**Background**

Makers of take-out robots for injection moulding machines buy their grippers from us and fit them to their own tooling plates. They need a small adjustable four-jaw pneumatic gripper that lifts freshly moulded caps, cups and housings out of the mould. Their customers change parts often and reset the gripper by hand.

**Goals**

- Take parts 50 to 75 mm across, with 2 mm clear on each side before closing. Parts may be 1 mm out of round, and every jaw must still press.
- Carry 0.4 kg, lifted at 0.5 g, with twofold safety at a friction of 0.5.
- Press with 7.5 N at the middle of each jaw's contact, at 6 bar, over the whole closing travel.
- Close within 0.1 s.
- Leave no marks. A part's top edge may stand 15 mm above the middle of the gripped band.
- Reset with one key and no measuring, in steps of 2 mm a side or finer.
- Tell the robot's 24 V input whether a part is held or the jaws closed on nothing.

**Constraints**

- Mounting: M10 x 1 male thread through plates of 3 to 8 mm, or two M3 screws 13.5 mm apart from the side.
- Air: one switched line, 6 x 4 mm hose, 6 bar, 8 bar at most. The jaws open when it vents.
- Height 120 mm at most in any jaw position; mass 120 g at most without the signal lead.
- Surroundings to 60 °C, part surfaces to 120 °C.
- Two million cycles before service.
- 1,000 a year, at a making cost of 70 euros and no more than 6,000 euros of tooling.
- We have our own machining, sheet metal and assembly, and regular suppliers of castings, mouldings, extrusions, forgings, rubber, springs and coatings.

**Design reasoning**

**What the jaws must do**

The payload weighs 3.9 N, or 5.9 N in a lift at 0.5 g. With four jaws, friction of 0.5 and twofold safety, each jaw must press with 5.9 N. The 7.5 N in the brief is therefore the harder demand. The structure has to take 8 bar, which I work out below as about 21 N on each jaw.

The parts differ by 12.5 mm in radius, and the jaws need clearance on top of that. I split the job: a short powered stroke grips, and a hand setting covers the range.

**Swing or slide**

A jaw that slides straight in would keep its face parallel to the part, but its contact lies about 45 mm below the drive. At a friction of 0.15 a slide jams if its guide is shorter than 2 x 0.15 x 45 = 13.5 mm. In a body 30 mm wide I have less than 11 mm a side beside the air chamber. A lever on a pin has no such limit, so the jaws swing through 12 degrees and I accept the tilt.

One central piston could work all four levers, but it would tie them together, and on a part 1 mm out of round some jaws would not press. I give each jaw its own level piston, fed from a common chamber. A jaw that touches first then waits while the others close, and all four end up under the same pressure. It also makes one jaw design repeated four times.

**Force, from piston to pad**

An 8 mm piston gives 50.3 mm² x 0.6 MPa = 30 N at 6 bar and 40 N at 8 bar. It pushes a crowned tail whose contact line lies 17 mm above the pivot when open and 15.9 mm when shut. The pad's centre is 28.5 mm below the pivot when open and 32.4 mm when shut, because the swing carries it down.

The return spring costs about 3.8 N at the piston when open and 5.5 N when shut, and I allow 1.5 N for the seal. Open, the pad gets (30.2 - 3.8 - 1.5) x 17 / 28.5 = 14.9 N, and at 8 bar (40.2 - 3.8 - 1.5) x 17 / 28.5 = 21 N. Shut, it gets (30.2 - 5.5 - 1.5) x 15.9 / 32.4 = 11.4 N. Friction at the pin and piston takes about a tenth, so I expect 13.4 N open, 11.7 N at half swing and 10.2 N shut.

These lengths are chosen for the shut figure. With a tail 3 mm shorter, 15 degrees of swing and fingers 3 mm longer, it would be 6.9 N, short of the brief. A 10 mm piston would cure that too, but the body's arms are 10 mm thick and an 8 mm bore already leaves walls of 1 mm. The longer tail costs 3 mm of body height, which the shorter fingers give back, and the piston's stroke stays at 3.5 mm.

The price is travel. The pads' lower rims move 8.3 mm inward and their centres 6.4 mm. A clearance of 2 mm, a step of 1.6 mm and 1 mm out of round ask for 4.6 mm at the rims. A narrow band that sits in the pad's hollow, about 1.5 mm deeper, asks for 6.1 mm at the centre.

**Packing four cylinders round one stem**

The bores stop 4.25 mm from the stem's axis. Being 4 mm in radius, they just miss each other, and 5 mm cross drillings join them. The pistons run directly in the anodised body. There is no liner or end cap, because the lever's tail keeps each piston in. They are acetal, so no metal rubs where the seal runs.

The spring stands upright under the bore, in a pocket drilled from the underside, and pushes on a toe of the lever 5.4 mm inward of the pivot. It is 4 mm over its coils, of 0.6 mm wire, and is compressed from 18 mm to 13.2 mm when open, for about 12 N. Shut, it is about 12 mm long, and its 15.5 coils, with unground ends, would be solid at 9.9 mm. The tail rests on the floor of its fork when open, and the toe lands on another floor when shut. That stop acts while the seal is still 0.4 mm short of the fork.

Air comes down the stem through a 1.5 mm passage. It must pass behind the switch groove and leaves 0.8 mm of wall there; the 4.2 mm core drill of the M5 port would break into the groove, so it ends above it. Four pistons at 60 mm/s take 12 cm³/s, which is about 7 m/s in the passage.

**Setting without measuring**

Each finger hangs under its lever on two M3 screws. At 0.6 N m a screw clamps with roughly 0.6 / (0.2 x 0.003) = 1,000 N, so friction alone would hold 21 N. I still cut 90 degree teeth at 1.6 mm pitch, because the user can then count teeth and set four jaws alike. The slot allows two teeth either way. A third tapped hole, 8 mm further in, extends the setting to 14.4 mm in all.

Each of these holes has a locking thread insert, 3 mm long. Thread locker would have to be renewed after repeated resets, and the user would need more than a key. The screws are nickel-plated steel, because stainless ones can seize in the inserts.

The finger's weakest section is at its outer screw, 4.4 mm wide beside the insert and 3.6 mm thick: 21 N x 18 mm / 9.5 mm³ = 40 MPa, or 15.4 N x 28 mm / 9.5 mm³ = 45 MPa if the part meets the pad's lower rim. 6061-T6 yields at about 240 MPa. The lever's tail sees 40 N x 13 mm / 6.2 mm³ = 84 MPa just above its hub, against a yield of about 500 MPa for 7075-T6. I make the lever of 7075-T6, hard anodised, because it turns on a hardened 2.5 mm dowel and its crown rubs on the piston.

The pads are silicone, which is soft and stands 120 °C. Four barbed studs pull through each finger, so pads change without glue or screws.

**Making a thousand a year**

A die-casting tool for the body would use up the tooling money, and the bores would still need machining. I turn the stem on square bar and mill the forks and bores, with one set-up for each fork. The levers are milled from plate. The finger keeps one side view across its width, so a cheap extrusion die gives that shape and only narrowing, teeth and holes remain. The pads need one small transfer mould. The pistons are turned. Seals, dowels, screws, thread inserts, nut, hose barb, magnet, switch and non-return valve are bought.

**Sensing**

A 3 x 5 mm magnet sits in the left piston only, so no second field disturbs it. A standard 4 mm round switch slides in a groove above, beside a scale of ticks. I expect it to go off at about 8 degrees of swing. With the air on, "on" then means a part is held and "off" means the jaws closed on nothing. Its two-core lead and the hose both leave from the body, so neither crosses a moving joint.

**Assembly and service**

The magnet and seals go on the pistons, and the pistons go in from outside. The springs enter from below. Each lever follows, held half shut so that it slides straight along the spring, and its dowel is pressed in flush. Then come the fingers with their inserts and pads, the nut, the barb and the switch. In service a 2.5 mm key resets or removes a finger. A seal change means driving out a dowel.

**Check against the brief**

- Range: met. Measured over their ridges, the open pads stand from 56.3 to 85.1 mm apart, which leaves 3.1 mm a side at 50 mm and up to 5 mm at 75 mm.
- Out of round: met; the jaws move independently, and the travel asked above is 4.6 of 8.3 mm at the rims and 6.1 of 6.4 mm at the centres. For the same reason they do not centre the part.
- Payload: met by calculation. A straight wall meets the pads' lower rims, with about 8 N a jaw even when nearly shut: 4 x 0.5 x 8 / 5.9 = 2.7, or 2.5 at the widest setting.
- 7.5 N over the whole travel: met by calculation at the pad's centre, not shown at the lower rims. The force is least when shut: 10.2 N at the pad's centre, or 9.6 N at the widest setting. At the lower rims, then 41.7 mm below the pivot, it is 0.9 x 23.2 x 15.9 / 41.7 = 8 N; at the widest setting they are 44 mm below it and get 7.5 N. That leaves nothing to spare, so it is to be measured; if it falls short, the pads must be made shorter to raise their lower rims.
- Closing time: 3.5 mm at 60 mm/s is 0.06 s; to be tested.
- Top edge: met, with 16 mm from the pad's centre to the finger's arm.
- Marks: to be tested.
- Resetting: met for the fingers, with steps of 1.6 mm and one 2.5 mm key. Sliding the switch for a narrow band also takes a screwdriver, which misses the brief unless tests show that the switch can stay there for all parts. The inserts' drag comes on top of the 0.6 N m, and how many resets they last is to be tested.
- Signal: missed for some narrow bands, otherwise to be tested. A part met later than 8 degrees reads as missing; for a narrow band in the pads' hollows the switch can be slid 0.5 mm outward, which puts that at about 10 degrees. The pads' centres have then moved 5.3 mm, and a band that asks for more, up to the 6.1 mm above, is held but still reads as missing. To cure that, the pads' hollows must become at least 0.8 mm shallower. The switch is also on when the jaws are open, so the robot must read it with the air on.
- Mounting and hose: met; an 8 mm plate and the 4 mm nut take 12 of the stem's 14.5 mm. A side bracket has a face only 12.5 mm high above the ribs.
- Opening on venting: to be tested. The spring has 3.8 to 5.5 N at the piston against a seal that may need 3 N to break away. With a plain supply a part is dropped if the air fails. A non-return valve, not yet in the parts list, must therefore come in the box, to go ahead of the robot's valve, and the instructions ask for a robot's valve that stays put without current. Together they keep the jaws shut; how long the seals hold is to be tested. A torn hose would still open them, so the instructions also call for a guard that keeps people from under the robot's path.
- Height: met, at 99.9 mm open and 107.1 mm shut at the widest setting.
- Mass: met by estimate, at 100 g. To be weighed.
- 8 bar: met by calculation, with the stresses above and about 0.8 x 4 / 1 = 3 MPa in the bores' 1 mm walls. The hose's hold on its barb is to be tested.
- Temperature: to be tested. The piston's 0.15 mm of play is there for it.
- Two million cycles: to be tested. The spring is the part to watch, because the tilting toe bends it. Its fatigue at up to 930 MPa must be worked out first, as must that of the anodised levers and fingers at their notches.
- Cost and tooling: not costed, so neither the 70 euros nor the 6,000 euros is shown; both need suppliers' quotes and our machining times before release. The repeated jaw, the bores cut directly in the body, the extruded finger and the bought small parts serve both.

The gripper can't be released before these tests. Opening on venting comes first, because the long tails leave the springs little to spare over the seals. If the jaws stick, the seals must be changed for ones with less drag, since stiffer springs would cost grip.

design.py (build123d, millimetres) builds the pieces and their assembly, and ends with product, the parts list, where each made piece names the folder of its shop programs. Its other words: bodies: what moves as one, the first standing still; joins: how the copies of a body hold; joints: a tree, each at 0 in the pose drawn; after: joints that move first; holds_by: the pair that keeps a setting, or hand, or load; stops: copies that meet at the end of a range; followers: pushed along until they touch; springs: their two ends; cables: drawn only; order: each copy with the way it comes from, and how far; show: about six seconds of the product at work; stands: false if it is held, hung or bolted down; mounted: what a wall, door or bench holds; comes_out: pulls right out; part_of: the larger machine; yearly: how many are made in a year; spec: the ratings, loads, sizes and flows of such a product; turn: leaves its place by turning; drives: what moves each axis; tools: tool points with their payload; tolerances: datums, sizes and fits that matter, by piece.

FILE: design.py
"""Adjustable four-jaw pneumatic angular gripper, single acting, normally open.

Air from the stem drives four radial pistons outward. Each one pushes the tail of a
bell-crank lever, whose finger swings inward; a spring on the lever's toe opens it again.
"""
from math import cos, hypot, pi, radians, sin, sqrt, tan

from build123d import *


EDGE = 0.3  # edge break on the anodised pieces
MOUTH = 0.15  # small edge break
LEAD_IN = 0.3  # on the bores, forks and tongues that fit
JAW_ANGLES = (0, 90, 180, 270)  # right, back, left, front
SWING = 12  # closing angle of a jaw

# Body; heights from its underside
BODY_W = 30
BODY_T = 10
BODY_H = 42
RIB_H = 29.5
RIB_FILLET = 1.5
FORK_R = 5
PIVOT_R = 11.5
PIVOT_Z = 8
BORE_D = 8
BORE_RISE = 16  # piston axis over the pivot
BORE_Z = PIVOT_Z + BORE_RISE
BORE_MOUTH_D = BORE_D + 2 * LEAD_IN
SEAL_RAMP = 60  # included angle of the cones that lead the seal's lip in
RAMP_D = 6.5  # a relief off centre blunts the fork's edges in the bore; its cone lifts the lip over the fork's floor
RAMP_DROP = BORE_MOUTH_D / 2 - RAMP_D / 2
GALLERY_D = 5  # cross drillings that join the four bores
FORK_W = 4.6
HUB_ROOM = 4  # the hub's pocket runs so far above the pivot
HUB_FLOOR_X = -2.45  # from the pivot
TOE_ROOM = 0.5  # the deepest part of a fork runs so far above the pivot
TOE_FLOOR_X = -8.5  # the lever's toe lands flat on it when the jaw is shut
CHANNEL_W = 8.5  # in the underside: room for the nose of a finger that is set inward
CHANNEL_DEPTH = 0.65
MOUNT_PITCH = 13.5  # side mounting for two ISO 4762 M3 screws
MOUNT_Z = 37.5
M3_CLEAR = 3.4
MOUNT_BORE_D = 5.8
MOUNT_BORE_DEPTH = 3.3
GROOVE_D = 4.1  # C-slot for a 4 mm round cylinder switch
GROOVE_Y = -3.6
GROOVE_Z = 31.5
GROOVE_MOUTH = 3.2
TICKS = 19
TICK_PITCH = 1.5
TICK_L = 1.2
TICK_MID_L = 3
TICK_W = 0.3
TICK_DEPTH = 0.13
STEM_D = 10  # M10x1
STEM_PITCH = 1
STEM_L = 14.5
STEM_TOP = BODY_H + STEM_L
STEM_CHAMFER = 0.7
RELIEF_D = 8.6  # thread relief under the nut
RELIEF_L = 1.4
PORT_D = 5  # M5 air port
PORT_PITCH = 0.8
PORT_L = 7
PORT_CORE_D = PORT_D - PORT_PITCH
PORT_CORE_L = 20
PORT_CHAMFER = 0.1
PASSAGE_D = 1.5  # passes behind the switch groove
DRILL_POINT = 118

# Pivot pin, ISO 8734
PIN_D = 2.5
PIN_L = 10
PIN_LEAD = 0.4
PIN_PLAY = 0.05  # in the lever; its hard anodising takes half of this
PIN_HOLE_D = PIN_D - 0.02  # pressed into the body
PIN_MOUTH_D = 2.7
PIN_ENTRY_D = PIN_D + PIN_PLAY + 2 * LEAD_IN
PIN_SIDES = (1, -1, -1, 1)  # the pins go in from the back and the right; a flat punch lands on the cheek when they are flush

# Serration between lever and finger, 90 degree teeth
TOOTH_PITCH = 1.6
TOOTH_CREST = 0.2
TOOTH_DEPTH = (TOOTH_PITCH - TOOTH_CREST) / 2
SEAT_DROP = 8.5  # pitch line under the pivot

# Lever; x outward and z up from its pivot
TAIL_W = 4.4
TAIL_H = 18
TAIL_FACE_X = 0.6  # lies on the floor of the fork when the jaw is open
TAIL_TIP_X = 2
TAIL_BACK_X = 3.5
TAIL_BEND_Z = 4
TAIL_BEND_R = 20
TAIL_TIP_R = 0.5
CROWN_R = 4  # the piston bears along a line on this crown of the tail
CROWN_H = 1.2
CROWN_X = TAIL_FACE_X + CROWN_R - CROWN_H
CROWN_Z = 17  # the line comes down to the piston's axis near the end of the swing
HUB_R = 2.3
HUB_FILLET = 2
TOE_DROP = 5  # the spring's seat under the pivot
TOE_FILLET = 1
TANG_L = 0.8  # stands in the spring's last coils
TANG_W = 1.6
TANG_H = 1.4
ARM_W = 8
ARM_L = 27.5
ARM_DROP = 4  # top of the arm under the pivot
ARM_FILLET = 3.5
ARM_START = TAIL_BACK_X + ARM_FILLET
ARM_END_R = 1
LEAD_END_X = 5  # the chamfers of the tail end here
SLOT_W = 3.2
SLOT_FROM = 9.2
SLOT_TO = 24.2
LEVER_ROOT_Z = -SEAT_DROP + TOOTH_PITCH / 4
LEVER_CREST_Z = LEVER_ROOT_Z - TOOTH_DEPTH
LEVER_GROOVES = 16
LEVER_GROOVE_X = ARM_L - (LEVER_GROOVES - 1) * TOOTH_PITCH  # the innermost one

# Finger; x outward from its back, z up from its tip
SEAT_Z = 31  # pitch line of the teeth
FINGER_ARM_T = 4
FINGER_NOSE_R = 2
FINGER_FILLET = 2
LEG_T = 3.5
LEG_W = 15
LEG_H = 25.5
SHOULDER_R = 1
FINGER_ROOT_Z = SEAT_Z - TOOTH_PITCH / 4
FINGER_CREST_Z = FINGER_ROOT_Z + TOOTH_DEPTH
FINGER_GROOVES = 17
FINGER_GROOVE_X = -(FINGER_GROOVES - 0.5) * TOOTH_PITCH  # the innermost one
SCREW_X = 20.8  # outer screw, from the pivot
SCREW_PITCH = 8
FINGER_TAPS = [SCREW_X - ARM_L - k * SCREW_PITCH for k in range(3)]  # the third hole serves the wide settings
PAD_Z = 11
STUD_PITCH_Y = 7.5
STUD_PITCH_Z = 10
STUD_HOLE_D = 3.2
STUD_BORE_D = 5.8
STUD_BORE_DEPTH = 2

# Pad; x outward from its back
PAD_W = 15
PAD_H = 21
PAD_T = 4
PAD_VALLEY_T = 2.3
PAD_VALLEY_R = 6
PAD_CORNER_R = 1
PAD_EDGE_R = 0.6
PAD_DIAGONAL_R = 3
RIDGES = 5
RIDGE_W = 0.5
RIDGE_H = 0.3
RIDGE_FIRST = (3.4, 7.2)  # width and height of the innermost ridge
RIDGE_STEP = (2.4, 2.8)
STUD_BARB_D = 4.4
STUD_BARB_LAND = 0.4
STUD_CONE_L = 2.4
STUD_D = 2.5
STUD_L = 8.3
STUD_TIP_R = 0.6

# Piston of acetal: both its lands stay in the anodised bore over the whole stroke
PISTON_D = BORE_D - 0.15  # leaves room for the lands to swell over the pressed-in magnet and when warm
PISTON_L = 6.6
PISTON_CHAMFER = 0.3
SEAL_LAND = 1.5
SEAL_GROOVE_W = 2.4

# Its greased lip seal, a miniature Y-ring 5 x 8 x 2.1 that opens toward the air
SEAL_ID = 5
SEAL_L = 2.1
SEAL_LIP = 0.05  # drawn bent in, as fitted; free, the thin lips stand 0.2 into the bore and the groove's floor
SEAL_LIP_T = 0.4
SEAL_HOLLOW = 1.2
SEAL_HEEL_PLAY = 0.1

# One magnet, in the left piston, north pole outward
MAGNET_D = 3
MAGNET_L = 5
MAGNET_POCKET_D = MAGNET_D - 0.1  # pressed in; the air pushes it onto the pocket's floor


def nose_x(angle):
    """Where the piston's nose stands, outward from the pivot, with the jaw closed by angle."""
    return CROWN_X * cos(radians(angle)) + CROWN_Z * sin(radians(angle)) - CROWN_R


def toe_x(z):
    """The end of the lever's toe at height z; it leans by the swing."""
    return (TOE_FLOOR_X - z * sin(radians(SWING))) / cos(radians(SWING))


PISTON_X = nose_x(0) - PISTON_L
STROKE = nose_x(SWING) - nose_x(0)
BORE_FLOOR_X = PISTON_X - 0.05  # the lever's open stop acts first

# Return spring, upright on the lever's toe: 12 N open and 14.7 N shut. At the piston that is 3.8 N and 5.5 N, against a lip seal
# that drags about 1.5 N and breaks away at 3 N. Shut, it is 12 long and 2.1 clear of solid, at no more than 930 MPa in its bend
SPRING_D = 4
SPRING_WIRE = 0.6
SPRING_COILS = 13.5
SPRING_FREE = 18
SPRING_X = -5.4  # its axis, from the pivot
SPRING_TOP = 8.2  # end of the body's pocket, over the pivot
SPRING_L = SPRING_TOP + TOE_DROP
SPRING_POCKET_D = 4.4  # guides the upper coils
SPRING_ROOM_D = 5  # the lower ones swing free in this, and its cone leads the spring into the pocket
SPRING_ROOM_Z = PIVOT_Z + 3

# ISO 4762 M3x8, nickel-plated steel, set at 0.6 N m over the drag of the locking inserts: more would sink the heads into the slot's edges
SCREW_D = 3
SCREW_THREAD = 0.5
SCREW_L = 8
SCREW_HEAD_D = 5.5
SCREW_HEAD_H = 3
SCREW_KEY = 2.5
SCREW_KEY_DEPTH = 1.65

# Locking thread insert M3 in each of the finger's holes, just under the roots of the teeth
INSERT_D = 3.65
INSERT_L = 3
INSERT_HOLE_D = INSERT_D - 0.02  # the coil springs outward into its thread
INSERT_Z = FINGER_ROOT_Z - 0.1 - INSERT_L

# Nut, hose barb and its seal
NUT_AF = 14
NUT_T = 4
NUT_TURN = -3
WASHER_D = 7.4
WASHER_T = 0.7
BARB_AF = 7
BARB_HEX_H = 3
BARB_THREAD_L = 6
BARB_NECK_D = 4.4
BARB_NECK_L = 2
BARB_D = 5.2  # for 6 x 4 hose
BARB_TIP_D = 4
BARB_PITCH = 3.1
BARB_BORE = 2.5
BARB_TOP = BARB_HEX_H + BARB_NECK_L + 2 * BARB_PITCH

# Magnetic switch; x from its left end. It senses 5.5 from that end and is on over 2.5 mT. Set as drawn, it has 5.2 mT with the jaw open, 3.3 at half
# swing and 1.3 shut, and goes off at 8 degrees: with the air on, on means that a part is held, off that the jaws shut on nothing
SWITCH_X = -11
SWITCH_D = 4
SWITCH_L = 18.5
SWITCH_RIB_W = 2.9
SWITCH_RIB_H = 1.9
SWITCH_BOSS_L = 2
SWITCH_BOSS_H = 0.4
SWITCH_SCREW_X = 1.7
SWITCH_SCREW_D = 2
SWITCH_SCREW_THREAD = 0.4
SWITCH_SCREW_HEAD_D = 3.1
SWITCH_SCREW_HEAD_H = 0.9
SWITCH_SCREW_TIP_D = 0.8
SWITCH_SCREW_SLOT = 0.5
SWITCH_SCREW_TURN = 25
SWITCH_SCREW_L = 3.6
SWITCH_RECESS_Y = -1.2
LAMP_X = 8.4
LAMP_L = 2.5
LAMP_W = 2.2
LAMP_T = 0.6
CABLE_D = 2.8
CABLE_END_X = 50  # the lead is drawn cut short
CABLE_SAG = 4.5
CORE_D = 1
CORE_FREE = 6  # stripped ends for the robot's terminals

FORK_STEPS = ((BORE_Z, TAIL_FACE_X), (PIVOT_Z + HUB_ROOM, HUB_FLOOR_X), (PIVOT_Z + TOE_ROOM, TOE_FLOOR_X))  # height and floor
PIVOT_LEVEL = SEAT_Z + SEAT_DROP
BODY_LEVEL = PIVOT_LEVEL - PIVOT_Z

ON_BASE = (Align.CENTER, Align.CENTER, Align.MIN)
FROM_TOP = (Align.CENTER, Align.CENTER, Align.MAX)


def near(a, b):
    return abs(a - b) < 1e-4


def cone_l(d, angle):
    """The length in which a cone of that included angle widens by d."""
    return d / 2 / tan(radians(angle / 2))


def end_face(angle):
    """The end of a fork, with x across and y up from the body's underside."""
    outward = Vector(1, 0, 0).rotate(Axis.Z, angle)
    return Plane(outward * BODY_W / 2, x_dir=outward.rotate(Axis.Z, 90), z_dir=outward)


def half_section(*points):
    """The outline, as (radius, height), of a piece that is revolved about Z."""
    with BuildSketch(Plane.XZ, mode=Mode.PRIVATE) as section:
        with BuildLine():
            Polyline(*points, close=True)
        make_face()
    return section.sketch


def tooth_grooves(first_x, count, root_z, way):
    """A row of V-grooves that open upward (way 1) or downward (way -1)."""
    half = TOOTH_DEPTH + TOOTH_CREST / 4
    with BuildSketch(Plane.XZ, mode=Mode.PRIVATE) as grooves:
        with Locations(*[(first_x + k * TOOTH_PITCH, root_z) for k in range(count)]):
            Polygon((0, 0), (way * half, way * half), (-way * half, way * half), align=None)
    return grooves.sketch


def tick_marks():
    """Place and length of each tick of the switch scale."""
    return [((k - TICKS // 2) * TICK_PITCH, TICK_MID_L if k == TICKS // 2 else TICK_L) for k in range(TICKS)]


def make_body():
    half_w, half_t = BODY_W / 2, BODY_T / 2
    with BuildPart() as body:
        # plate and ribs form a cross with one fork at each end
        for plane, height in ((Plane.XZ, BODY_H), (Plane.YZ, RIB_H)):
            with BuildSketch(plane) as outline:
                Rectangle(BODY_W, height, align=(Align.CENTER, Align.MIN))
                fillet(outline.vertices().group_by(Axis.Y)[0], FORK_R)
            extrude(amount=half_t, both=True)
        with BuildSketch():
            Rectangle(BODY_T + 2 * RIB_FILLET, BODY_T + 2 * RIB_FILLET)
            with GridLocations(BODY_T + 2 * RIB_FILLET, BODY_T + 2 * RIB_FILLET, 2, 2):
                Circle(RIB_FILLET, mode=Mode.SUBTRACT)
        extrude(amount=RIB_H)

        def is_rim(edge):
            p = edge @ 0.5
            across, out = sorted((abs(p.X), abs(p.Y)))
            on_flank = near(across, half_t) and (out > half_w - FORK_R and p.Z < RIB_H - 1 or near(p.Z, 0))
            on_fillet = near(p.Z, 0) and across > half_t
            return on_flank or on_fillet or near(p.Z, BODY_H) or near(p.Z, RIB_H) and near(out, half_w)

        chamfer(body.edges().filter_by(is_rim), EDGE)

        # stem, air port and passage
        stem_r = STEM_D / 2
        revolve(half_section((0, BODY_H), (RELIEF_D / 2, BODY_H), (RELIEF_D / 2, BODY_H + RELIEF_L), (stem_r, BODY_H + RELIEF_L),
                             (stem_r, STEM_TOP - STEM_CHAMFER), (stem_r - STEM_CHAMFER, STEM_TOP), (0, STEM_TOP)), Axis.Z)
        core_z = STEM_TOP - PORT_CORE_L
        point = cone_l(PORT_CORE_D - PASSAGE_D, DRILL_POINT)
        revolve(half_section((0, BORE_Z), (PASSAGE_D / 2, BORE_Z), (PASSAGE_D / 2, core_z - point), (PORT_CORE_D / 2, core_z),
                             (PORT_CORE_D / 2, STEM_TOP - PORT_L), (PORT_D / 2, STEM_TOP - PORT_L), (PORT_D / 2, STEM_TOP - PORT_CHAMFER),
                             (PORT_D / 2 + PORT_CHAMFER, STEM_TOP), (0, STEM_TOP)), Axis.Z, mode=Mode.SUBTRACT)

        # channels in the underside, and the forks
        for plane in (Plane.XZ, Plane.YZ):
            with BuildSketch(plane):
                Rectangle(CHANNEL_W, CHANNEL_DEPTH, align=(Align.CENTER, Align.MIN))
            extrude(amount=half_w, both=True, mode=Mode.SUBTRACT)
        to_pivot = half_w - PIVOT_R
        for angle in JAW_ANGLES:
            for top, floor_x in FORK_STEPS:
                with BuildSketch(end_face(angle)):
                    SlotCenterPoint((0, 0), (0, top), FORK_W)
                extrude(amount=floor_x - to_pivot, mode=Mode.SUBTRACT)

        def is_fork_mouth(edge):
            p = edge @ 0.5
            across, out = sorted((abs(p.X), abs(p.Y)))
            on_corner = out > half_w - FORK_R and p.Z < FORK_R
            return across < FORK_W / 2 + 0.01 and (near(out, half_w) and p.Z < RIB_H - 1 or on_corner or near(p.Z, CHANNEL_DEPTH))

        chamfer(body.edges().filter_by(is_fork_mouth), LEAD_IN)

        # one cylinder, spring pocket and pin hole for each jaw
        with BuildPart(mode=Mode.PRIVATE) as cylinder:
            Cylinder(BORE_D / 2, to_pivot - BORE_FLOOR_X, align=FROM_TOP)
            Cone(BORE_D / 2, BORE_MOUTH_D / 2, cone_l(BORE_MOUTH_D - BORE_D, SEAL_RAMP), align=FROM_TOP)
            with Locations((0, -RAMP_DROP, TAIL_FACE_X - to_pivot)):
                Cylinder(RAMP_D / 2, to_pivot, align=ON_BASE)
                Cone(RAMP_D / 4, RAMP_D / 2, cone_l(RAMP_D / 2, SEAL_RAMP), align=FROM_TOP)
        with BuildPart(mode=Mode.PRIVATE) as pocket:
            room_r, pocket_r, top = SPRING_ROOM_D / 2, SPRING_POCKET_D / 2, PIVOT_Z + SPRING_TOP
            revolve(half_section((0, 0), (room_r, 0), (room_r, SPRING_ROOM_Z), (pocket_r, SPRING_ROOM_Z + cone_l(SPRING_ROOM_D - SPRING_POCKET_D, DRILL_POINT)),
                                 (pocket_r, top), (0, top)), Axis.Z)
        for angle, entry in zip(JAW_ANGLES, PIN_SIDES):
            outward, across = end_face(angle).z_dir, end_face(angle).x_dir
            with Locations(end_face(angle) * Pos(0, BORE_Z)):
                add(cylinder.part, mode=Mode.SUBTRACT)
            with Locations(outward * (PIVOT_R + SPRING_X)):
                add(pocket.part, mode=Mode.SUBTRACT)
            for side, mouth_d in ((entry, PIN_ENTRY_D), (-entry, PIN_MOUTH_D)):
                with Locations(Plane(outward * PIVOT_R + across * side * half_t + Vector(0, 0, PIVOT_Z), z_dir=across * side)):
                    CounterSinkHole(PIN_HOLE_D / 2, mouth_d / 2, half_t, 90)

        # air galleries
        for plane in (Plane.XZ, Plane.YZ):
            with BuildSketch(plane):
                with Locations((0, BORE_Z)):
                    Circle(GALLERY_D / 2)
            extrude(amount=PIVOT_R + PISTON_X, both=True, mode=Mode.SUBTRACT)

        # side mounting holes
        front = Plane.XZ.offset(half_t)
        with Locations(front * Pos(0, MOUNT_Z)):
            with GridLocations(MOUNT_PITCH, 0, 2, 1):
                Hole(M3_CLEAR / 2)
                CounterSinkHole(MOUNT_BORE_D / 2, MOUNT_BORE_D / 2 + MOUTH, MOUNT_BORE_DEPTH, 90)

        # switch groove and its scale
        with BuildSketch(Plane.YZ):
            with Locations((GROOVE_Y, GROOVE_Z)):
                Circle(GROOVE_D / 2)
                Rectangle(half_t, GROOVE_MOUTH, align=(Align.MAX, Align.CENTER))
        extrude(amount=half_w, both=True, mode=Mode.SUBTRACT)
        with BuildSketch(front):
            for x, length in tick_marks():
                with Locations((x, GROOVE_Z)):
                    Rectangle(TICK_W, GROOVE_MOUTH / 2 + length, align=(Align.CENTER, Align.MIN))
        extrude(amount=-TICK_DEPTH, taper=45, mode=Mode.SUBTRACT)
    return body.part


def lever_outline():
    """Side view of the lever, without its teeth and its tang."""
    with BuildSketch(mode=Mode.PRIVATE) as outline:
        with Locations((CROWN_X, CROWN_Z)):
            Circle(CROWN_R)
        with Locations((TAIL_FACE_X, TAIL_H)):
            Rectangle(CROWN_R, TAIL_H, align=(Align.MAX, Align.MAX), mode=Mode.INTERSECT)
        with BuildLine():
            FilletPolyline((TAIL_FACE_X, 0), (TAIL_FACE_X, TAIL_H), (TAIL_TIP_X, TAIL_H), (TAIL_BACK_X, TAIL_BEND_Z), (TAIL_BACK_X, -ARM_DROP),
                           (ARM_L, -ARM_DROP), (ARM_L, LEVER_CREST_Z), (LEVER_GROOVE_X + TOOTH_DEPTH, LEVER_CREST_Z), (LEVER_GROOVE_X, LEVER_ROOT_Z),
                           (toe_x(LEVER_ROOT_Z), LEVER_ROOT_Z), (toe_x(-TOE_DROP), -TOE_DROP), (-HUB_R, -TOE_DROP), (-HUB_R, 0),
                           radius=(0, 0, TAIL_TIP_R, TAIL_BEND_R, ARM_FILLET, ARM_END_R, 0, 0, 0, 0, 0, TOE_FILLET, 0), close=True)
        make_face()
        Circle(HUB_R)
        fillet(outline.vertices().filter_by(lambda v: near(hypot(v.X, v.Y), HUB_R) and near(v.X, TAIL_FACE_X)), HUB_FILLET)
        crown_foot, crown_top = outline.vertices().filter_by(lambda v: near(hypot(v.X - CROWN_X, v.Y - CROWN_Z), CROWN_R)).sort_by(Axis.Y)
        fillet(crown_foot, HUB_FILLET)
        fillet(outline.vertices().sort_by_distance(crown_top)[0], TAIL_TIP_R)
    return outline.sketch


def make_lever():
    with BuildPart() as lever:
        with BuildSketch(Plane.XZ):
            add(lever_outline())
        extrude(amount=TAIL_W / 2, both=True)
        chamfer(lever.edges().filter_by(lambda e: near(abs(e.center().Y), TAIL_W / 2) and e.center().Z > LEVER_ROOT_Z + EDGE), LEAD_IN)
        with BuildSketch(Plane.XZ):
            add(lever_outline())
            split(bisect_by=Plane.YZ.offset(LEAD_END_X))
        extrude(amount=TAIL_W / 2, both=True)

        # tang on the toe, which holds the foot of the spring
        with BuildSketch(Plane.XZ) as tang:
            with Locations((SPRING_X, -TOE_DROP)):
                Rectangle(TANG_L, TANG_H, align=(Align.CENTER, Align.MIN))
                Rectangle(SPRING_D - EDGE, EDGE, align=(Align.CENTER, Align.MAX))
            corners = tang.vertices().filter_by(lambda v: near(abs(v.X - SPRING_X), TANG_L / 2)).group_by(Axis.Y)
            fillet(corners[0], TOE_FILLET)
            fillet(tang.vertices().group_by(Axis.Y)[-1], EDGE)
        extrude(amount=TANG_W / 2, both=True)

        # the wide arm starts at a slant, which clears the fork's cheeks
        with BuildPart() as arm:
            with BuildSketch(Plane.XZ) as side:
                Polygon((ARM_START, -ARM_DROP), (LEVER_GROOVE_X, LEVER_ROOT_Z), (LEVER_GROOVE_X + TOOTH_DEPTH, LEVER_CREST_Z),
                        (ARM_L, LEVER_CREST_Z), (ARM_L, -ARM_DROP), align=None)
                fillet(side.vertices().group_by(Axis.X)[-1].sort_by(Axis.Y)[-1], ARM_END_R)
            extrude(amount=ARM_W / 2, both=True)
            chamfer(arm.edges().filter_by(lambda e: near(abs(e.center().Y), ARM_W / 2) and e.center().Z > LEVER_ROOT_Z), EDGE)

        extrude(tooth_grooves(LEVER_GROOVE_X + TOOTH_PITCH, LEVER_GROOVES - 1, LEVER_ROOT_Z, -1), ARM_W, both=True, mode=Mode.SUBTRACT)
        with BuildSketch(Plane.XY.offset(LEVER_CREST_Z)):
            SlotCenterPoint(((SLOT_FROM + SLOT_TO) / 2, 0), (SLOT_TO, 0), SLOT_W)
        extrude(amount=-LEVER_CREST_Z, mode=Mode.SUBTRACT)
        with Locations(Plane.XZ.offset(TAIL_W / 2), Plane.ZX.offset(TAIL_W / 2)):
            CounterSinkHole((PIN_D + PIN_PLAY) / 2, PIN_ENTRY_D / 2, TAIL_W, 90)
    return lever.part


def finger_outline():
    """Side view of the finger before its teeth are cut."""
    under = SEAT_Z - FINGER_ARM_T
    with BuildSketch(mode=Mode.PRIVATE) as outline:
        with BuildLine():
            FilletPolyline((0, 0), (0, FINGER_CREST_Z), (FINGER_GROOVE_X + TOOTH_DEPTH, FINGER_CREST_Z), (FINGER_GROOVE_X, FINGER_ROOT_Z),
                           (-ARM_L, FINGER_ROOT_Z), (-ARM_L, under), (-LEG_T, under), (-LEG_T, 0),
                           radius=(0, 0, 0, 0, 0, FINGER_NOSE_R, FINGER_FILLET, 0), close=True)
        make_face()
    return outline.sketch


def make_finger():
    with BuildPart() as finger:
        with BuildSketch(Plane.XZ):
            add(finger_outline())
        extrude(amount=ARM_W / 2, both=True)
        with BuildPart() as leg:
            Box(LEG_T, LEG_W, LEG_H, align=(Align.MAX, Align.CENTER, Align.MIN))
            chamfer(leg.edges().filter_by(Axis.Z).group_by(Axis.X)[0], EDGE)
        fillet(finger.edges().filter_by(Axis.X).filter_by(lambda e: near(e.center().Z, LEG_H) and near(abs(e.center().Y), ARM_W / 2)), SHOULDER_R)
        back = finger.faces().sort_by(Axis.X)[-1]
        chamfer(back.edges().filter_by(lambda e: e.center().Z < SEAT_Z), EDGE)

        extrude(tooth_grooves(FINGER_GROOVE_X + TOOTH_PITCH, FINGER_GROOVES - 1, FINGER_ROOT_Z, 1), ARM_W, both=True, mode=Mode.SUBTRACT)
        with Locations(*[(x, 0, FINGER_CREST_Z) for x in FINGER_TAPS]):
            Hole(INSERT_HOLE_D / 2, FINGER_ARM_T + 1)
        with Locations(Plane.YZ * Pos(0, PAD_Z)):
            with GridLocations(STUD_PITCH_Y, STUD_PITCH_Z, 2, 2):
                CounterBoreHole(STUD_HOLE_D / 2, STUD_BORE_D / 2, STUD_BORE_DEPTH, LEG_T)
    return finger.part


def pad_block(extra):
    """The pad's body, hollowed by two crossed vees and thicker by extra."""
    with BuildPart(mode=Mode.PRIVATE) as block:
        with BuildSketch(Plane.YZ):
            RectangleRounded(PAD_W, PAD_H, PAD_CORNER_R)
        extrude(amount=-(PAD_T + extra))
        for plane, half, valley in ((Plane.XZ, PAD_H / 2, PAD_VALLEY_T), (Plane.XY, PAD_W / 2, PAD_VALLEY_T + RIDGE_H / 3)):
            rim = -(2 * PAD_T - valley + extra)
            with BuildSketch(plane) as vee:
                Polygon((-valley - extra, 0), (rim, 2 * half - 1), (rim, 1 - 2 * half), align=None)
                fillet(vee.vertices().sort_by(Axis.X)[-1], PAD_VALLEY_R - extra)
            extrude(amount=PAD_H, both=True, mode=Mode.SUBTRACT)
        if not extra:
            fillet(block.edges().filter_by(GeomType.LINE).filter_by(lambda e: min(e.bounding_box().size) > 1), PAD_DIAGONAL_R)
            flanks = block.faces().filter_by(lambda f: near(f.normal_at().X, 0))
            fillet([e for f in flanks for e in f.edges() if e.bounding_box().max.X < -1], PAD_EDGE_R)
    return block.part


def make_pad():
    with BuildPart() as pad:
        # concentric ridges that follow the hollow face
        with BuildSketch(Plane.YZ):
            for k in reversed(range(RIDGES)):
                width, height = (first + k * step for first, step in zip(RIDGE_FIRST, RIDGE_STEP))
                Rectangle(width, height)
                Rectangle(width - 2 * RIDGE_W, height - 2 * RIDGE_W, mode=Mode.SUBTRACT)
        extrude(amount=-2 * PAD_T)
        add(pad_block(RIDGE_H), mode=Mode.INTERSECT)
        add(pad_block(0))

        # pull-through studs, whose barbs snap into the finger's counterbores
        neck = LEG_T - STUD_BORE_DEPTH
        with BuildPart(mode=Mode.PRIVATE) as stud:
            revolve(half_section((0, 0), (STUD_HOLE_D / 2, 0), (STUD_HOLE_D / 2, neck), (STUD_BARB_D / 2, neck), (STUD_BARB_D / 2, neck + STUD_BARB_LAND),
                                 (STUD_D / 2, neck + STUD_CONE_L), (STUD_D / 2, STUD_L), (0, STUD_L)), Axis.Z)
            fillet(stud.edges().sort_by(Axis.Z)[-1], STUD_TIP_R)
        with Locations(Plane.YZ):
            with GridLocations(STUD_PITCH_Y, STUD_PITCH_Z, 2, 2):
                add(stud.part)
    return pad.part


def make_piston():
    with BuildPart() as piston:
        Cylinder(PISTON_D / 2, PISTON_L, align=ON_BASE)
        chamfer(piston.edges().filter_by(GeomType.CIRCLE), PISTON_CHAMFER)
        with BuildSketch(Plane.XZ):
            with Locations((SEAL_ID / 2, SEAL_LAND)):
                Rectangle(BORE_D / 2, SEAL_GROOVE_W, align=(Align.MIN, Align.MIN))
        revolve(axis=Axis.Z, mode=Mode.SUBTRACT)
        with Locations(Plane.YX):
            CounterSinkHole(MAGNET_POCKET_D / 2, MAGNET_POCKET_D / 2 + LEAD_IN, MAGNET_L, 90)
    return piston.part


def make_piston_seal():
    inner, outer = SEAL_ID / 2, BORE_D / 2
    with BuildPart() as seal:
        revolve(half_section((inner + SEAL_HEEL_PLAY, SEAL_L), (inner + SEAL_HEEL_PLAY, SEAL_HOLLOW), (inner - SEAL_LIP, SEAL_LIP),
                             (inner - SEAL_LIP + SEAL_LIP_T, 0), ((inner + outer) / 2, SEAL_HOLLOW), (outer + SEAL_LIP - SEAL_LIP_T, 0),
                             (outer + SEAL_LIP, SEAL_LIP), (outer - SEAL_HEEL_PLAY, SEAL_HOLLOW), (outer - SEAL_HEEL_PLAY, SEAL_L)), Axis.Z)
    return seal.part


def make_magnet():
    with BuildPart() as magnet:
        Cylinder(MAGNET_D / 2, MAGNET_L, align=ON_BASE)
        chamfer(magnet.edges().filter_by(GeomType.CIRCLE), MOUTH)
    return magnet.part


def make_return_spring():
    with BuildPart() as spring:
        Cylinder(SPRING_D / 2, SPRING_L, align=ON_BASE)
        Hole(SPRING_D / 2 - SPRING_WIRE)
    return spring.part


def make_pivot_pin():
    lead = PIN_LEAD * tan(radians(15))
    with BuildPart() as pin:
        revolve(half_section((0, 0), (PIN_D / 2 - lead, 0), (PIN_D / 2, PIN_LEAD), (PIN_D / 2, PIN_L), (0, PIN_L)), Axis.Z)
        fillet(pin.edges().sort_by(Axis.Z)[-1], EDGE)
    return pin.part


def make_finger_screw():
    with BuildPart() as screw:
        Cylinder(SCREW_HEAD_D / 2, SCREW_HEAD_H, align=ON_BASE)
        fillet(screw.edges().sort_by(Axis.Z)[-1], EDGE)
        Cylinder(SCREW_D / 2, SCREW_L, align=FROM_TOP)
        chamfer(screw.edges().sort_by(Axis.Z)[0], 0.7 * SCREW_THREAD)
        with BuildSketch(Plane.XY.offset(SCREW_HEAD_H)):
            RegularPolygon(SCREW_KEY / 2, 6, major_radius=False)
        extrude(amount=-SCREW_KEY_DEPTH, mode=Mode.SUBTRACT)
    return screw.part


def make_thread_insert():
    with BuildPart() as insert:
        Cylinder(INSERT_D / 2, INSERT_L, align=ON_BASE)
        Hole(SCREW_D / 2)
    return insert.part


def hexagon(across_flats, height):
    """A hexagon whose corners are turned off at 30 degrees on both faces."""
    land, corner = 0.49 * across_flats, 0.58 * across_flats
    rise = (corner - land) * tan(radians(30))
    with BuildPart(mode=Mode.PRIVATE) as blank:
        revolve(half_section((0, 0), (land, 0), (corner, rise), (corner, height - rise), (land, height), (0, height)), Axis.Z)
        with BuildSketch():
            RegularPolygon(across_flats / 2, 6, major_radius=False)
        extrude(amount=height, mode=Mode.INTERSECT)
    return blank.part


def make_stem_nut():
    with BuildPart() as nut:
        add(hexagon(NUT_AF, NUT_T))
        with Locations((0, 0, NUT_T)):
            CounterSinkHole(STEM_D / 2, STEM_D / 2 + MOUTH, NUT_T, 90)
    return nut.part


def make_barb_seal():
    with BuildPart() as washer:
        Cylinder(WASHER_D / 2, WASHER_T, align=ON_BASE)
        Hole(PORT_D / 2)
    return washer.part


def make_hose_barb():
    first = BARB_HEX_H + BARB_NECK_L
    with BuildPart() as barb:
        add(hexagon(BARB_AF, BARB_HEX_H))
        revolve(half_section((0, -BARB_THREAD_L), (PORT_CORE_D / 2, -BARB_THREAD_L), (PORT_D / 2, PORT_PITCH / 2 - BARB_THREAD_L), (PORT_D / 2, 0),
                             (BARB_NECK_D / 2, 0), (BARB_NECK_D / 2, first), (BARB_D / 2, first), (BARB_NECK_D / 2, first + BARB_PITCH),
                             (BARB_D / 2, first + BARB_PITCH), (BARB_TIP_D / 2, BARB_TOP), (0, BARB_TOP)), Axis.Z)
        Hole(BARB_BORE / 2)
    return barb.part


def make_switch():
    face = Plane.XZ.offset(SWITCH_RIB_H)
    with BuildPart() as switch:
        with BuildSketch(Plane.YZ):
            Circle(SWITCH_D / 2)
            Rectangle(SWITCH_RIB_H, SWITCH_RIB_W, align=(Align.MAX, Align.CENTER))
            with Locations((-SWITCH_RIB_H, 0)):
                Rectangle(SWITCH_D, SWITCH_D, align=(Align.MAX, Align.CENTER), mode=Mode.SUBTRACT)
        extrude(amount=SWITCH_L)
        with BuildSketch(face):  # boss at the cable's exit
            with Locations((SWITCH_L, 0)):
                Rectangle(SWITCH_BOSS_L, SWITCH_RIB_W, align=(Align.MAX, Align.CENTER))
        extrude(amount=SWITCH_BOSS_H)
        with Locations(face * Pos(SWITCH_SCREW_X, 0)):
            CounterBoreHole(SWITCH_SCREW_D / 2, SWITCH_SCREW_HEAD_D / 2 + MOUTH, SWITCH_RIB_H + SWITCH_RECESS_Y)
        with BuildSketch(face):
            with Locations((LAMP_X, 0)):
                RectangleRounded(LAMP_L, LAMP_W, EDGE)
        extrude(amount=-LAMP_T, mode=Mode.SUBTRACT)
    return switch.part


def make_switch_lamp():
    with BuildPart() as lamp:
        with BuildSketch(Plane.XZ):
            RectangleRounded(LAMP_L, LAMP_W, EDGE)
        extrude(amount=LAMP_T + MOUTH)
    return lamp.part


def make_switch_screw():
    with BuildPart() as screw:
        Cylinder(SWITCH_SCREW_HEAD_D / 2, SWITCH_SCREW_HEAD_H, align=ON_BASE)
        fillet(screw.edges().sort_by(Axis.Z)[-1], EDGE)
        Cylinder(SWITCH_SCREW_D / 2, SWITCH_SCREW_L, align=FROM_TOP)
        chamfer(screw.edges().sort_by(Axis.Z)[0], (SWITCH_SCREW_D - SWITCH_SCREW_TIP_D) / 2)
        with Locations((0, 0, SWITCH_SCREW_HEAD_H)):
            Box(SWITCH_SCREW_SLOT, SWITCH_SCREW_HEAD_D, SWITCH_SCREW_SLOT, align=FROM_TOP, mode=Mode.SUBTRACT)
    return screw.part


# Places: each jaw's frame lies on its pivot, with x outward
JAWS = [Rot(0, 0, angle) * Pos(PIVOT_R, 0, PIVOT_LEVEL) for angle in JAW_ANGLES]
SENSED = 3  # the left jaw, whose piston runs under the switch
OUTWARD = Rot(0, 90, 0)
FINGER_AT = Pos(ARM_L, 0, -SEAT_DROP - SEAT_Z)
PISTON_AT = Pos(PISTON_X, 0, BORE_RISE) * OUTWARD
SCREWS_X = (SCREW_X - SCREW_PITCH, SCREW_X)
SWITCH_AT = Pos(SWITCH_X, GROOVE_Y - (GROOVE_D - SWITCH_D) / 2, BODY_LEVEL + GROOVE_Z)
SWITCH_SCREW_Y = GROOVE_Y + sqrt(GROOVE_D ** 2 - SWITCH_SCREW_TIP_D ** 2) / 2 - SWITCH_SCREW_L  # its tip bears on the groove's floor
LOCK_SCREW_AT = Pos(SWITCH_X + SWITCH_SCREW_X, SWITCH_SCREW_Y, BODY_LEVEL + GROOVE_Z) * Rot(90, 0, -SWITCH_SCREW_TURN)
BARB_LEVEL = BODY_LEVEL + STEM_TOP + WASHER_T

if __name__ == "__main__":
    body, lever, finger, pad = make_body(), make_lever(), make_finger(), make_pad()
    piston, piston_seal, magnet, return_spring = make_piston(), make_piston_seal(), make_magnet(), make_return_spring()
    pivot_pin, finger_screw, thread_insert = make_pivot_pin(), make_finger_screw(), make_thread_insert()
    stem_nut, barb_seal, hose_barb = make_stem_nut(), make_barb_seal(), make_hose_barb()
    switch, switch_lamp, switch_screw = make_switch(), make_switch_lamp(), make_switch_screw()
    assembly = Compound(children=[
        Pos(0, 0, BODY_LEVEL) * body,  # Body-1
        *[jaw * lever for jaw in JAWS],  # Lever
        *[jaw * FINGER_AT * finger for jaw in JAWS],  # Finger
        *[jaw * FINGER_AT * Pos(-LEG_T, 0, PAD_Z) * pad for jaw in JAWS],  # Pad
        *[jaw * Pos(x, 0, -ARM_DROP) * finger_screw for jaw in JAWS for x in SCREWS_X],  # Finger screw
        *[jaw * FINGER_AT * Pos(x, 0, INSERT_Z) * thread_insert for jaw in JAWS for x in FINGER_TAPS],  # Thread insert
        *[jaw * Rot(-90 * side, 0, 0) * Pos(0, 0, -PIN_L / 2) * pivot_pin for jaw, side in zip(JAWS, PIN_SIDES)],  # Pivot pin
        *[jaw * PISTON_AT * piston for jaw in JAWS],  # Piston
        *[jaw * PISTON_AT * Pos(0, 0, SEAL_LAND + SEAL_GROOVE_W - SEAL_L) * piston_seal for jaw in JAWS],  # Piston seal
        JAWS[SENSED - 1] * PISTON_AT * magnet,  # Magnet-1
        *[jaw * Pos(SPRING_X, 0, -TOE_DROP) * return_spring for jaw in JAWS],  # Return spring
        Pos(0, 0, BODY_LEVEL + BODY_H) * Rot(0, 0, NUT_TURN) * stem_nut,  # Stem nut-1
        Pos(0, 0, BODY_LEVEL + STEM_TOP) * barb_seal,  # Barb seal-1
        Pos(0, 0, BARB_LEVEL) * hose_barb,  # Hose barb-1
        SWITCH_AT * switch,  # Switch-1
        SWITCH_AT * Pos(LAMP_X, LAMP_T - SWITCH_RIB_H, 0) * switch_lamp,  # Switch lamp-1
        LOCK_SCREW_AT * switch_screw,  # Switch screw-1
    ])


def at(n, x, z):
    """A point of jaw n, given from its pivot."""
    return list((JAWS[n - 1] * Pos(x, 0, z)).position)


def way(n, x, y, z):
    """A direction of jaw n."""
    return [round(v, 6) for v in Vector(x, y, z).rotate(Axis.Z, JAW_ANGLES[n - 1])]


def lead(aside, past):
    """The way of the switch's lead, or of a core that lies aside in it and runs past its end."""
    y, z = GROOVE_Y + aside, BODY_LEVEL + GROOVE_Z
    slope = -2 * CABLE_SAG / (CABLE_END_X - BODY_W / 2)
    points = [["switch", [SWITCH_X + SWITCH_L, y, z], [1, 0, 0]], ["switch", [BODY_W / 2, y, z], [1, 0, 0]], ["switch", [CABLE_END_X, y, z - CABLE_SAG], [1, 0, slope]]]
    if past:
        points.append(["switch", [CABLE_END_X + past, y + 2 * aside, z - CABLE_SAG + slope * past], [1, 0, slope]])
    return points


def each(joint, value):
    """One joint of every jaw at the same value."""
    return {joint.format(n): value for n in NUMBERS}


def all_screws(turn):
    return {f"screw {k}": turn for n in NUMBERS for k in SCREWS[n]}


NUMBERS = range(1, len(JAWS) + 1)
SCREWS = {n: (2 * n - 1, 2 * n) for n in NUMBERS}
INSERTS = {n: [f"Thread insert-{3 * n - k}" for k in (2, 1, 0)] for n in NUMBERS}
SLACK = 3 * 360  # turn of a screw that frees the teeth
SAG, SAG_X = 2, -20  # angle and centre of the slack finger's drop
SETTING_STEP = 2 * TOOTH_PITCH  # either way, with both screws left in the slot
MAGNETS = {SENSED: ["Magnet-1"]}
ANODISED = "#8a90ad anodised aluminium"
SWITCH_UNIT = "magnetic cylinder switch for 4 mm C-slot, solid state, on at 2.5 mT of either pole, 2-wire, 24 V DC 50 mA, with LED, lock screw and lead"
WORK_BAR, MOST_BAR = 6, 8
NEWTONS_A_BAR = 0.1 * pi * BORE_D ** 2 / 4
PAD_ARM = SEAT_DROP + SEAT_Z - PAD_Z
PAD_NEWTONS = 7.5  # grip asked of one jaw at the pad's centre; at 6 bar, after spring and friction, it has 13.4 open, 11.7 at half swing and 10.2 shut

product = {
    "name": "Adjustable four-jaw pneumatic gripper",
    "yearly": 1000,
    "part_of": "take-out robot of an injection moulding machine",
    "stands": False,
    "mounted": ["Body-1"],
    "pieces": {
        "Body": {"folder": "body", "material": "aluminium 6061-T6", "finish": ANODISED,
                 "threads": [{"male": True, "d": STEM_D, "pitch": STEM_PITCH, "from": [0, 0, STEM_TOP], "to": [0, 0, BODY_H + RELIEF_L]},
                             {"male": False, "d": PORT_D, "pitch": PORT_PITCH, "from": [0, 0, STEM_TOP], "to": [0, 0, STEM_TOP - PORT_L]}]},
        "Lever": {"folder": "lever", "material": "aluminium 7075-T6", "finish": ANODISED},
        "Finger": {"folder": "finger", "material": "aluminium 6061-T6", "finish": ANODISED},
        "Pad": {"folder": "pad", "material": "silicone", "finish": "#c4202e rubber"},
        "Piston": {"folder": "piston", "material": "acetal (POM)", "finish": "black plastic"},
        "Return spring": {"folder": "return_spring", "material": "spring steel", "finish": "blackened steel"},
        "Piston seal": {"bought": "pneumatic piston lip seal, miniature Y-ring 5 x 8 x 2.1, NBR", "material": "rubber NBR", "finish": "black rubber", "grams": 0.06},
        "Magnet": {"bought": "MAGNET 3x5"},
        "Pivot pin": {"bought": "hardened dowel pin 2.5 m6 x 10, steel, ISO 8734", "material": "hardened steel, 60 HRC", "finish": "ground steel", "grams": 0.38},
        "Finger screw": {"bought": "ISO4762 M3x8", "material": "steel 8.8", "finish": "nickel"},
        "Thread insert": {"bought": "wire thread insert M3 x 3, screw-locking, stainless steel", "material": "stainless steel 304", "finish": "stainless steel", "grams": 0.08,
                          "threads": [{"male": False, "d": SCREW_D, "pitch": SCREW_THREAD, "from": [0, 0, 0], "to": [0, 0, INSERT_L]}]},
        "Stem nut": {"bought": "thin nut M10x1, hexagon 14, 4 thick, nickel-plated brass", "material": "brass", "finish": "nickel", "grams": 3.0,
                     "threads": [{"male": False, "d": STEM_D, "pitch": STEM_PITCH, "from": [0, 0, 0], "to": [0, 0, NUT_T]}]},
        "Barb seal": {"bought": "sealing washer M5, 5 x 7.4 x 0.7, red nylon", "material": "PA6", "finish": "#d8404a plastic", "grams": 0.02},
        "Hose barb": {"bought": "miniature hose barb fitting M5 x 6 for 6 x 4 hose, hexagon 7, nickel-plated brass", "material": "brass", "finish": "nickel", "grams": 2.3,
                      "threads": [{"male": True, "d": PORT_D, "pitch": PORT_PITCH, "from": [0, 0, 0], "to": [0, 0, -BARB_THREAD_L]}]},
        "Switch": {"bought": SWITCH_UNIT, "material": "PBT-GF30", "finish": "#e4e0d8 plastic", "grams": 0.5,
                   "threads": [{"male": False, "d": SWITCH_SCREW_D, "pitch": SWITCH_SCREW_THREAD,
                                "from": [SWITCH_SCREW_X, SWITCH_RECESS_Y, 0], "to": [SWITCH_SCREW_X, SWITCH_D / 2, 0]}]},
        "Switch lamp": {"bought": SWITCH_UNIT, "material": "PC", "finish": "#e8101c plastic", "grams": 0.01},
        "Switch screw": {"bought": SWITCH_UNIT, "material": "stainless steel 304", "finish": "nickel", "grams": 0.12,
                         "threads": [{"male": True, "d": SWITCH_SCREW_D, "pitch": SWITCH_SCREW_THREAD, "from": [0, 0, 0], "to": [0, 0, -SWITCH_SCREW_L]}]},
    },
    "bodies": {
        "body": ["Body-1"],
        **{f"piston {n}": [f"Piston-{n}", f"Piston seal-{n}", *MAGNETS.get(n, [])] for n in NUMBERS},
        **{f"lever {n}": [f"Lever-{n}"] for n in NUMBERS},
        **{f"finger {n}": [f"Finger-{n}", f"Pad-{n}", *INSERTS[n]] for n in NUMBERS},
        **{f"screw {k}": [f"Finger screw-{k}"] for n in NUMBERS for k in SCREWS[n]},
        "switch": ["Switch-1", "Switch lamp-1"],
        "lock screw": ["Switch screw-1"],
    },
    "joins": [
        *[[f"Pivot pin-{n}", "Body-1", "press"] for n in NUMBERS],
        *[[f"Pad-{n}", f"Finger-{n}", "snap"] for n in NUMBERS],
        *[[insert, f"Finger-{n}", "press"] for n in NUMBERS for insert in INSERTS[n]],
        ["Magnet-1", f"Piston-{SENSED}", "press"],
        ["Switch lamp-1", "Switch-1", "glue"],  # potted by the switch's maker
    ],
    "joints": [
        *[{"name": f"piston {n}", "type": "slide", "on": "body", "moves": f"piston {n}", "at": at(n, PISTON_X, BORE_RISE), "axis": way(n, 1, 0, 0), "range": [0, STROKE]} for n in NUMBERS],
        *[{"name": f"jaw {n}", "type": "hinge", "on": "body", "moves": f"lever {n}", "at": at(n, 0, 0), "axis": way(n, 0, 1, 0), "range": [0, SWING]} for n in NUMBERS],
        # The whole setting is -3.2 to 11.2, for parts of 45 to 85 mm: past 3.2 the outer screw is moved to the third hole, which no joint here shows
        *[{"name": f"setting {n}", "type": "turn-slide", "on": f"lever {n}", "moves": f"finger {n}", "at": at(n, SAG_X, -SEAT_DROP), "axis": way(n, 1, 0, 0), "about": way(n, 0, 1, 0),
           "range": {"slide": [SLOT_FROM - SCREWS_X[0], SETTING_STEP], "turn": [0, SAG]}, "holds_by": [f"Finger-{n}", f"Lever-{n}"],
           "after": {**{f"screw {k}": SLACK for k in SCREWS[n]}, f"setting {n}.turn": SAG}} for n in NUMBERS],
        *[{"name": f"screw {k}", "type": "screw", "pitch": SCREW_THREAD, "on": f"finger {n}", "moves": f"screw {k}", "at": at(n, x, -SEAT_DROP), "axis": [0, 0, 1],
           "range": [0, 360 * FINGER_ARM_T / SCREW_THREAD], "comes_out": True} for n in NUMBERS for k, x in zip(SCREWS[n], SCREWS_X)],
        {"name": "switch setting", "type": "slide", "on": "body", "moves": "switch", "at": list(SWITCH_AT.position), "axis": [1, 0, 0],
         "range": [-BODY_W / 2 - SWITCH_X - SWITCH_L, BODY_W / 2 - SWITCH_X], "comes_out": True, "holds_by": ["Switch screw-1", "Body-1"], "after": {"lock screw": 360}},
        {"name": "lock screw", "type": "screw", "pitch": SWITCH_SCREW_THREAD, "on": "switch", "moves": "lock screw", "at": list(LOCK_SCREW_AT.position), "axis": [0, -1, 0],
         "range": [0, 360 * SWITCH_SCREW_L / SWITCH_SCREW_THREAD], "comes_out": True},
    ],
    "followers": [{"joint": f"jaw {n}", "between": [f"Lever-{n}", f"Piston-{n}"], "toward": -1} for n in NUMBERS],
    "stops": [stop for n in NUMBERS for stop in (
        {"joint": f"piston {n}", "at": 0, "between": [f"Piston-{n}", "Body-1"]},
        {"joint": f"jaw {n}", "at": 0, "between": [f"Lever-{n}", "Body-1"]},
        {"joint": f"jaw {n}", "at": SWING, "between": [f"Lever-{n}", "Body-1"]})],
    # Shut, a spring's foot has moved 0.9 inward and tilted with the toe, so that its free coils lie in one even arc.
    "springs": [{"copy": f"Return spring-{n}", "from": ["body", at(n, SPRING_X, SPRING_TOP)], "to": [f"lever {n}", at(n, SPRING_X, -TOE_DROP)]} for n in NUMBERS],
    # The speed is an estimate; it is set by the throttle at the robot's valve.
    "drives": [{"joint": f"piston {n}", "by": ["Body-1", f"Piston-{n}"], "rated": round(WORK_BAR * NEWTONS_A_BAR), "peak": round(MOST_BAR * NEWTONS_A_BAR), "speed": 60, "brake": False} for n in NUMBERS],
    # The four pads share a payload of 0.4 kg. Friction of 0.5 holds it five times over in the pads' hollows, even when they are nearly shut.
    # A straight wall meets their lower rims, with 8 N a jaw: that holds it four times over, and 2.7 times in a lift at 0.5 g.
    "tools": [{"on": f"Pad-{n}", "at": at(n, ARM_L - LEG_T - PAD_VALLEY_T, -PAD_ARM), "payload_kg": 0.1} for n in NUMBERS],
    # Supply: air at 6 bar (8 at most) from the robot's 3/2 valve, through a 6 x 4 hose on the barb; venting that valve is the stop.
    # That valve stays put without current, and a non-return valve ahead of it keeps the jaws shut if the supply fails.
    # The only electric part is the switch: 24 V DC, 50 mA at most, from the robot's input card through its own two-core lead.
    "cables": [
        {"d": CABLE_D, "finish": "#c9c9d6 plastic", "through": lead(0, 0)},  # sheath
        {"d": CORE_D, "finish": "brown plastic", "through": lead(CORE_D / 2, CORE_FREE)},  # +24 V
        {"d": CORE_D, "finish": "blue plastic", "through": lead(-CORE_D / 2, CORE_FREE)},  # to the input
    ],
    "order": [
        {"put": ["Body-1"]},
        *[step for n in NUMBERS for step in (
            {"group": f"piston {n}", "steps": [{"put": [f"Piston-{n}"]},
                                               *[{"put": [magnet], "from": way(n, -1, 0, 0), "travel": 6} for magnet in MAGNETS.get(n, [])],
                                               {"put": [f"Piston seal-{n}"], "from": way(n, -1, 0, 0), "travel": 6}]},
            {"put": [f"@piston {n}"], "from": way(n, 1, 0, 0), "travel": 15},
            {"put": [f"Return spring-{n}"], "from": [0, 0, -1], "travel": 20},
            # half shut, the lever goes straight along the spring's axis, and its crown passes the floor of the fork
            {"put": [f"Lever-{n}"], "turn": {"at": at(n, 0, 0), "axis": way(n, 0, 1, 0), "angle": SWING / 2}, "from": [0, 0, -1], "travel": 28},
            {"put": [f"Pivot pin-{n}"], "from": way(n, 0, PIN_SIDES[n - 1], 0), "travel": 12})],
        *[step for n in NUMBERS for step in (
            {"group": f"finger {n}", "steps": [{"put": [f"Finger-{n}"]}, {"put": INSERTS[n], "from": [0, 0, 1], "travel": 8},
                                               {"put": [f"Pad-{n}"], "from": way(n, -1, 0, 0), "travel": 12}]},
            {"put": [f"@finger {n}"], "from": [0, 0, -1], "travel": 5},
            {"put": [f"Finger screw-{k}" for k in SCREWS[n]], "from": [0, 0, 1], "travel": 12})],
        {"put": ["Stem nut-1"], "from": [0, 0, 1], "travel": 18},
        {"put": ["Barb seal-1"], "from": [0, 0, 1], "travel": 5},
        {"put": ["Hose barb-1"], "from": [0, 0, 1], "travel": 8},
        {"put": ["Switch-1", "Switch lamp-1", "Switch screw-1"], "from": [1, 0, 0], "travel": 30},
    ],
    "show": [
        {"move": each("piston {}", STROKE), "seconds": 0.9},  # grip and release
        {"move": each("piston {}", 0), "seconds": 0.9},
        {"move": all_screws(SLACK), "seconds": 0.6},  # set the fingers two teeth wider
        {"move": each("setting {}.turn", SAG), "seconds": 0.3},
        {"move": each("setting {}.slide", SETTING_STEP), "seconds": 0.7},
        {"move": each("setting {}.turn", 0), "seconds": 0.3},
        {"move": all_screws(0), "seconds": 0.6},
        {"move": each("piston {}", STROKE), "seconds": 0.9},  # grip and release again
        {"move": each("piston {}", 0), "seconds": 0.9},
    ],
    "tolerances": {"Piston": {"features": [{"at": [PISTON_D / 2, 0, z], "size": "h8"} for z in (SEAL_LAND / 2, PISTON_L - SEAL_LAND)]}},  # both lands
    "spec": {
        "grams": 100,
        "size": [None, None, 100],
        "volts": 24,
        "mates": [["Body-1", "M10x1"], ["Body-1", "holes 13.5"]],
        "loads": [{"in": "Body-1", "bar": MOST_BAR}, *[{"on": f"Pad-{n}", "newtons": 21, "way": way(n, 1, 0, 0)} for n in NUMBERS]],
        "work": [{"drive": f"piston {n}", "by": "fluid", "out": f"jaw {n}", "travel": SWING, "newtons": PAD_NEWTONS * PAD_ARM, "rated": round(WORK_BAR * NEWTONS_A_BAR)} for n in NUMBERS],
        "flows": [{"of": "air", "bar": WORK_BAR, "in": [0, 0, BARB_LEVEL + BARB_TOP - 1], "out": [0, 0, BODY_LEVEL + BORE_Z], "bore": PASSAGE_D}],
    },
}
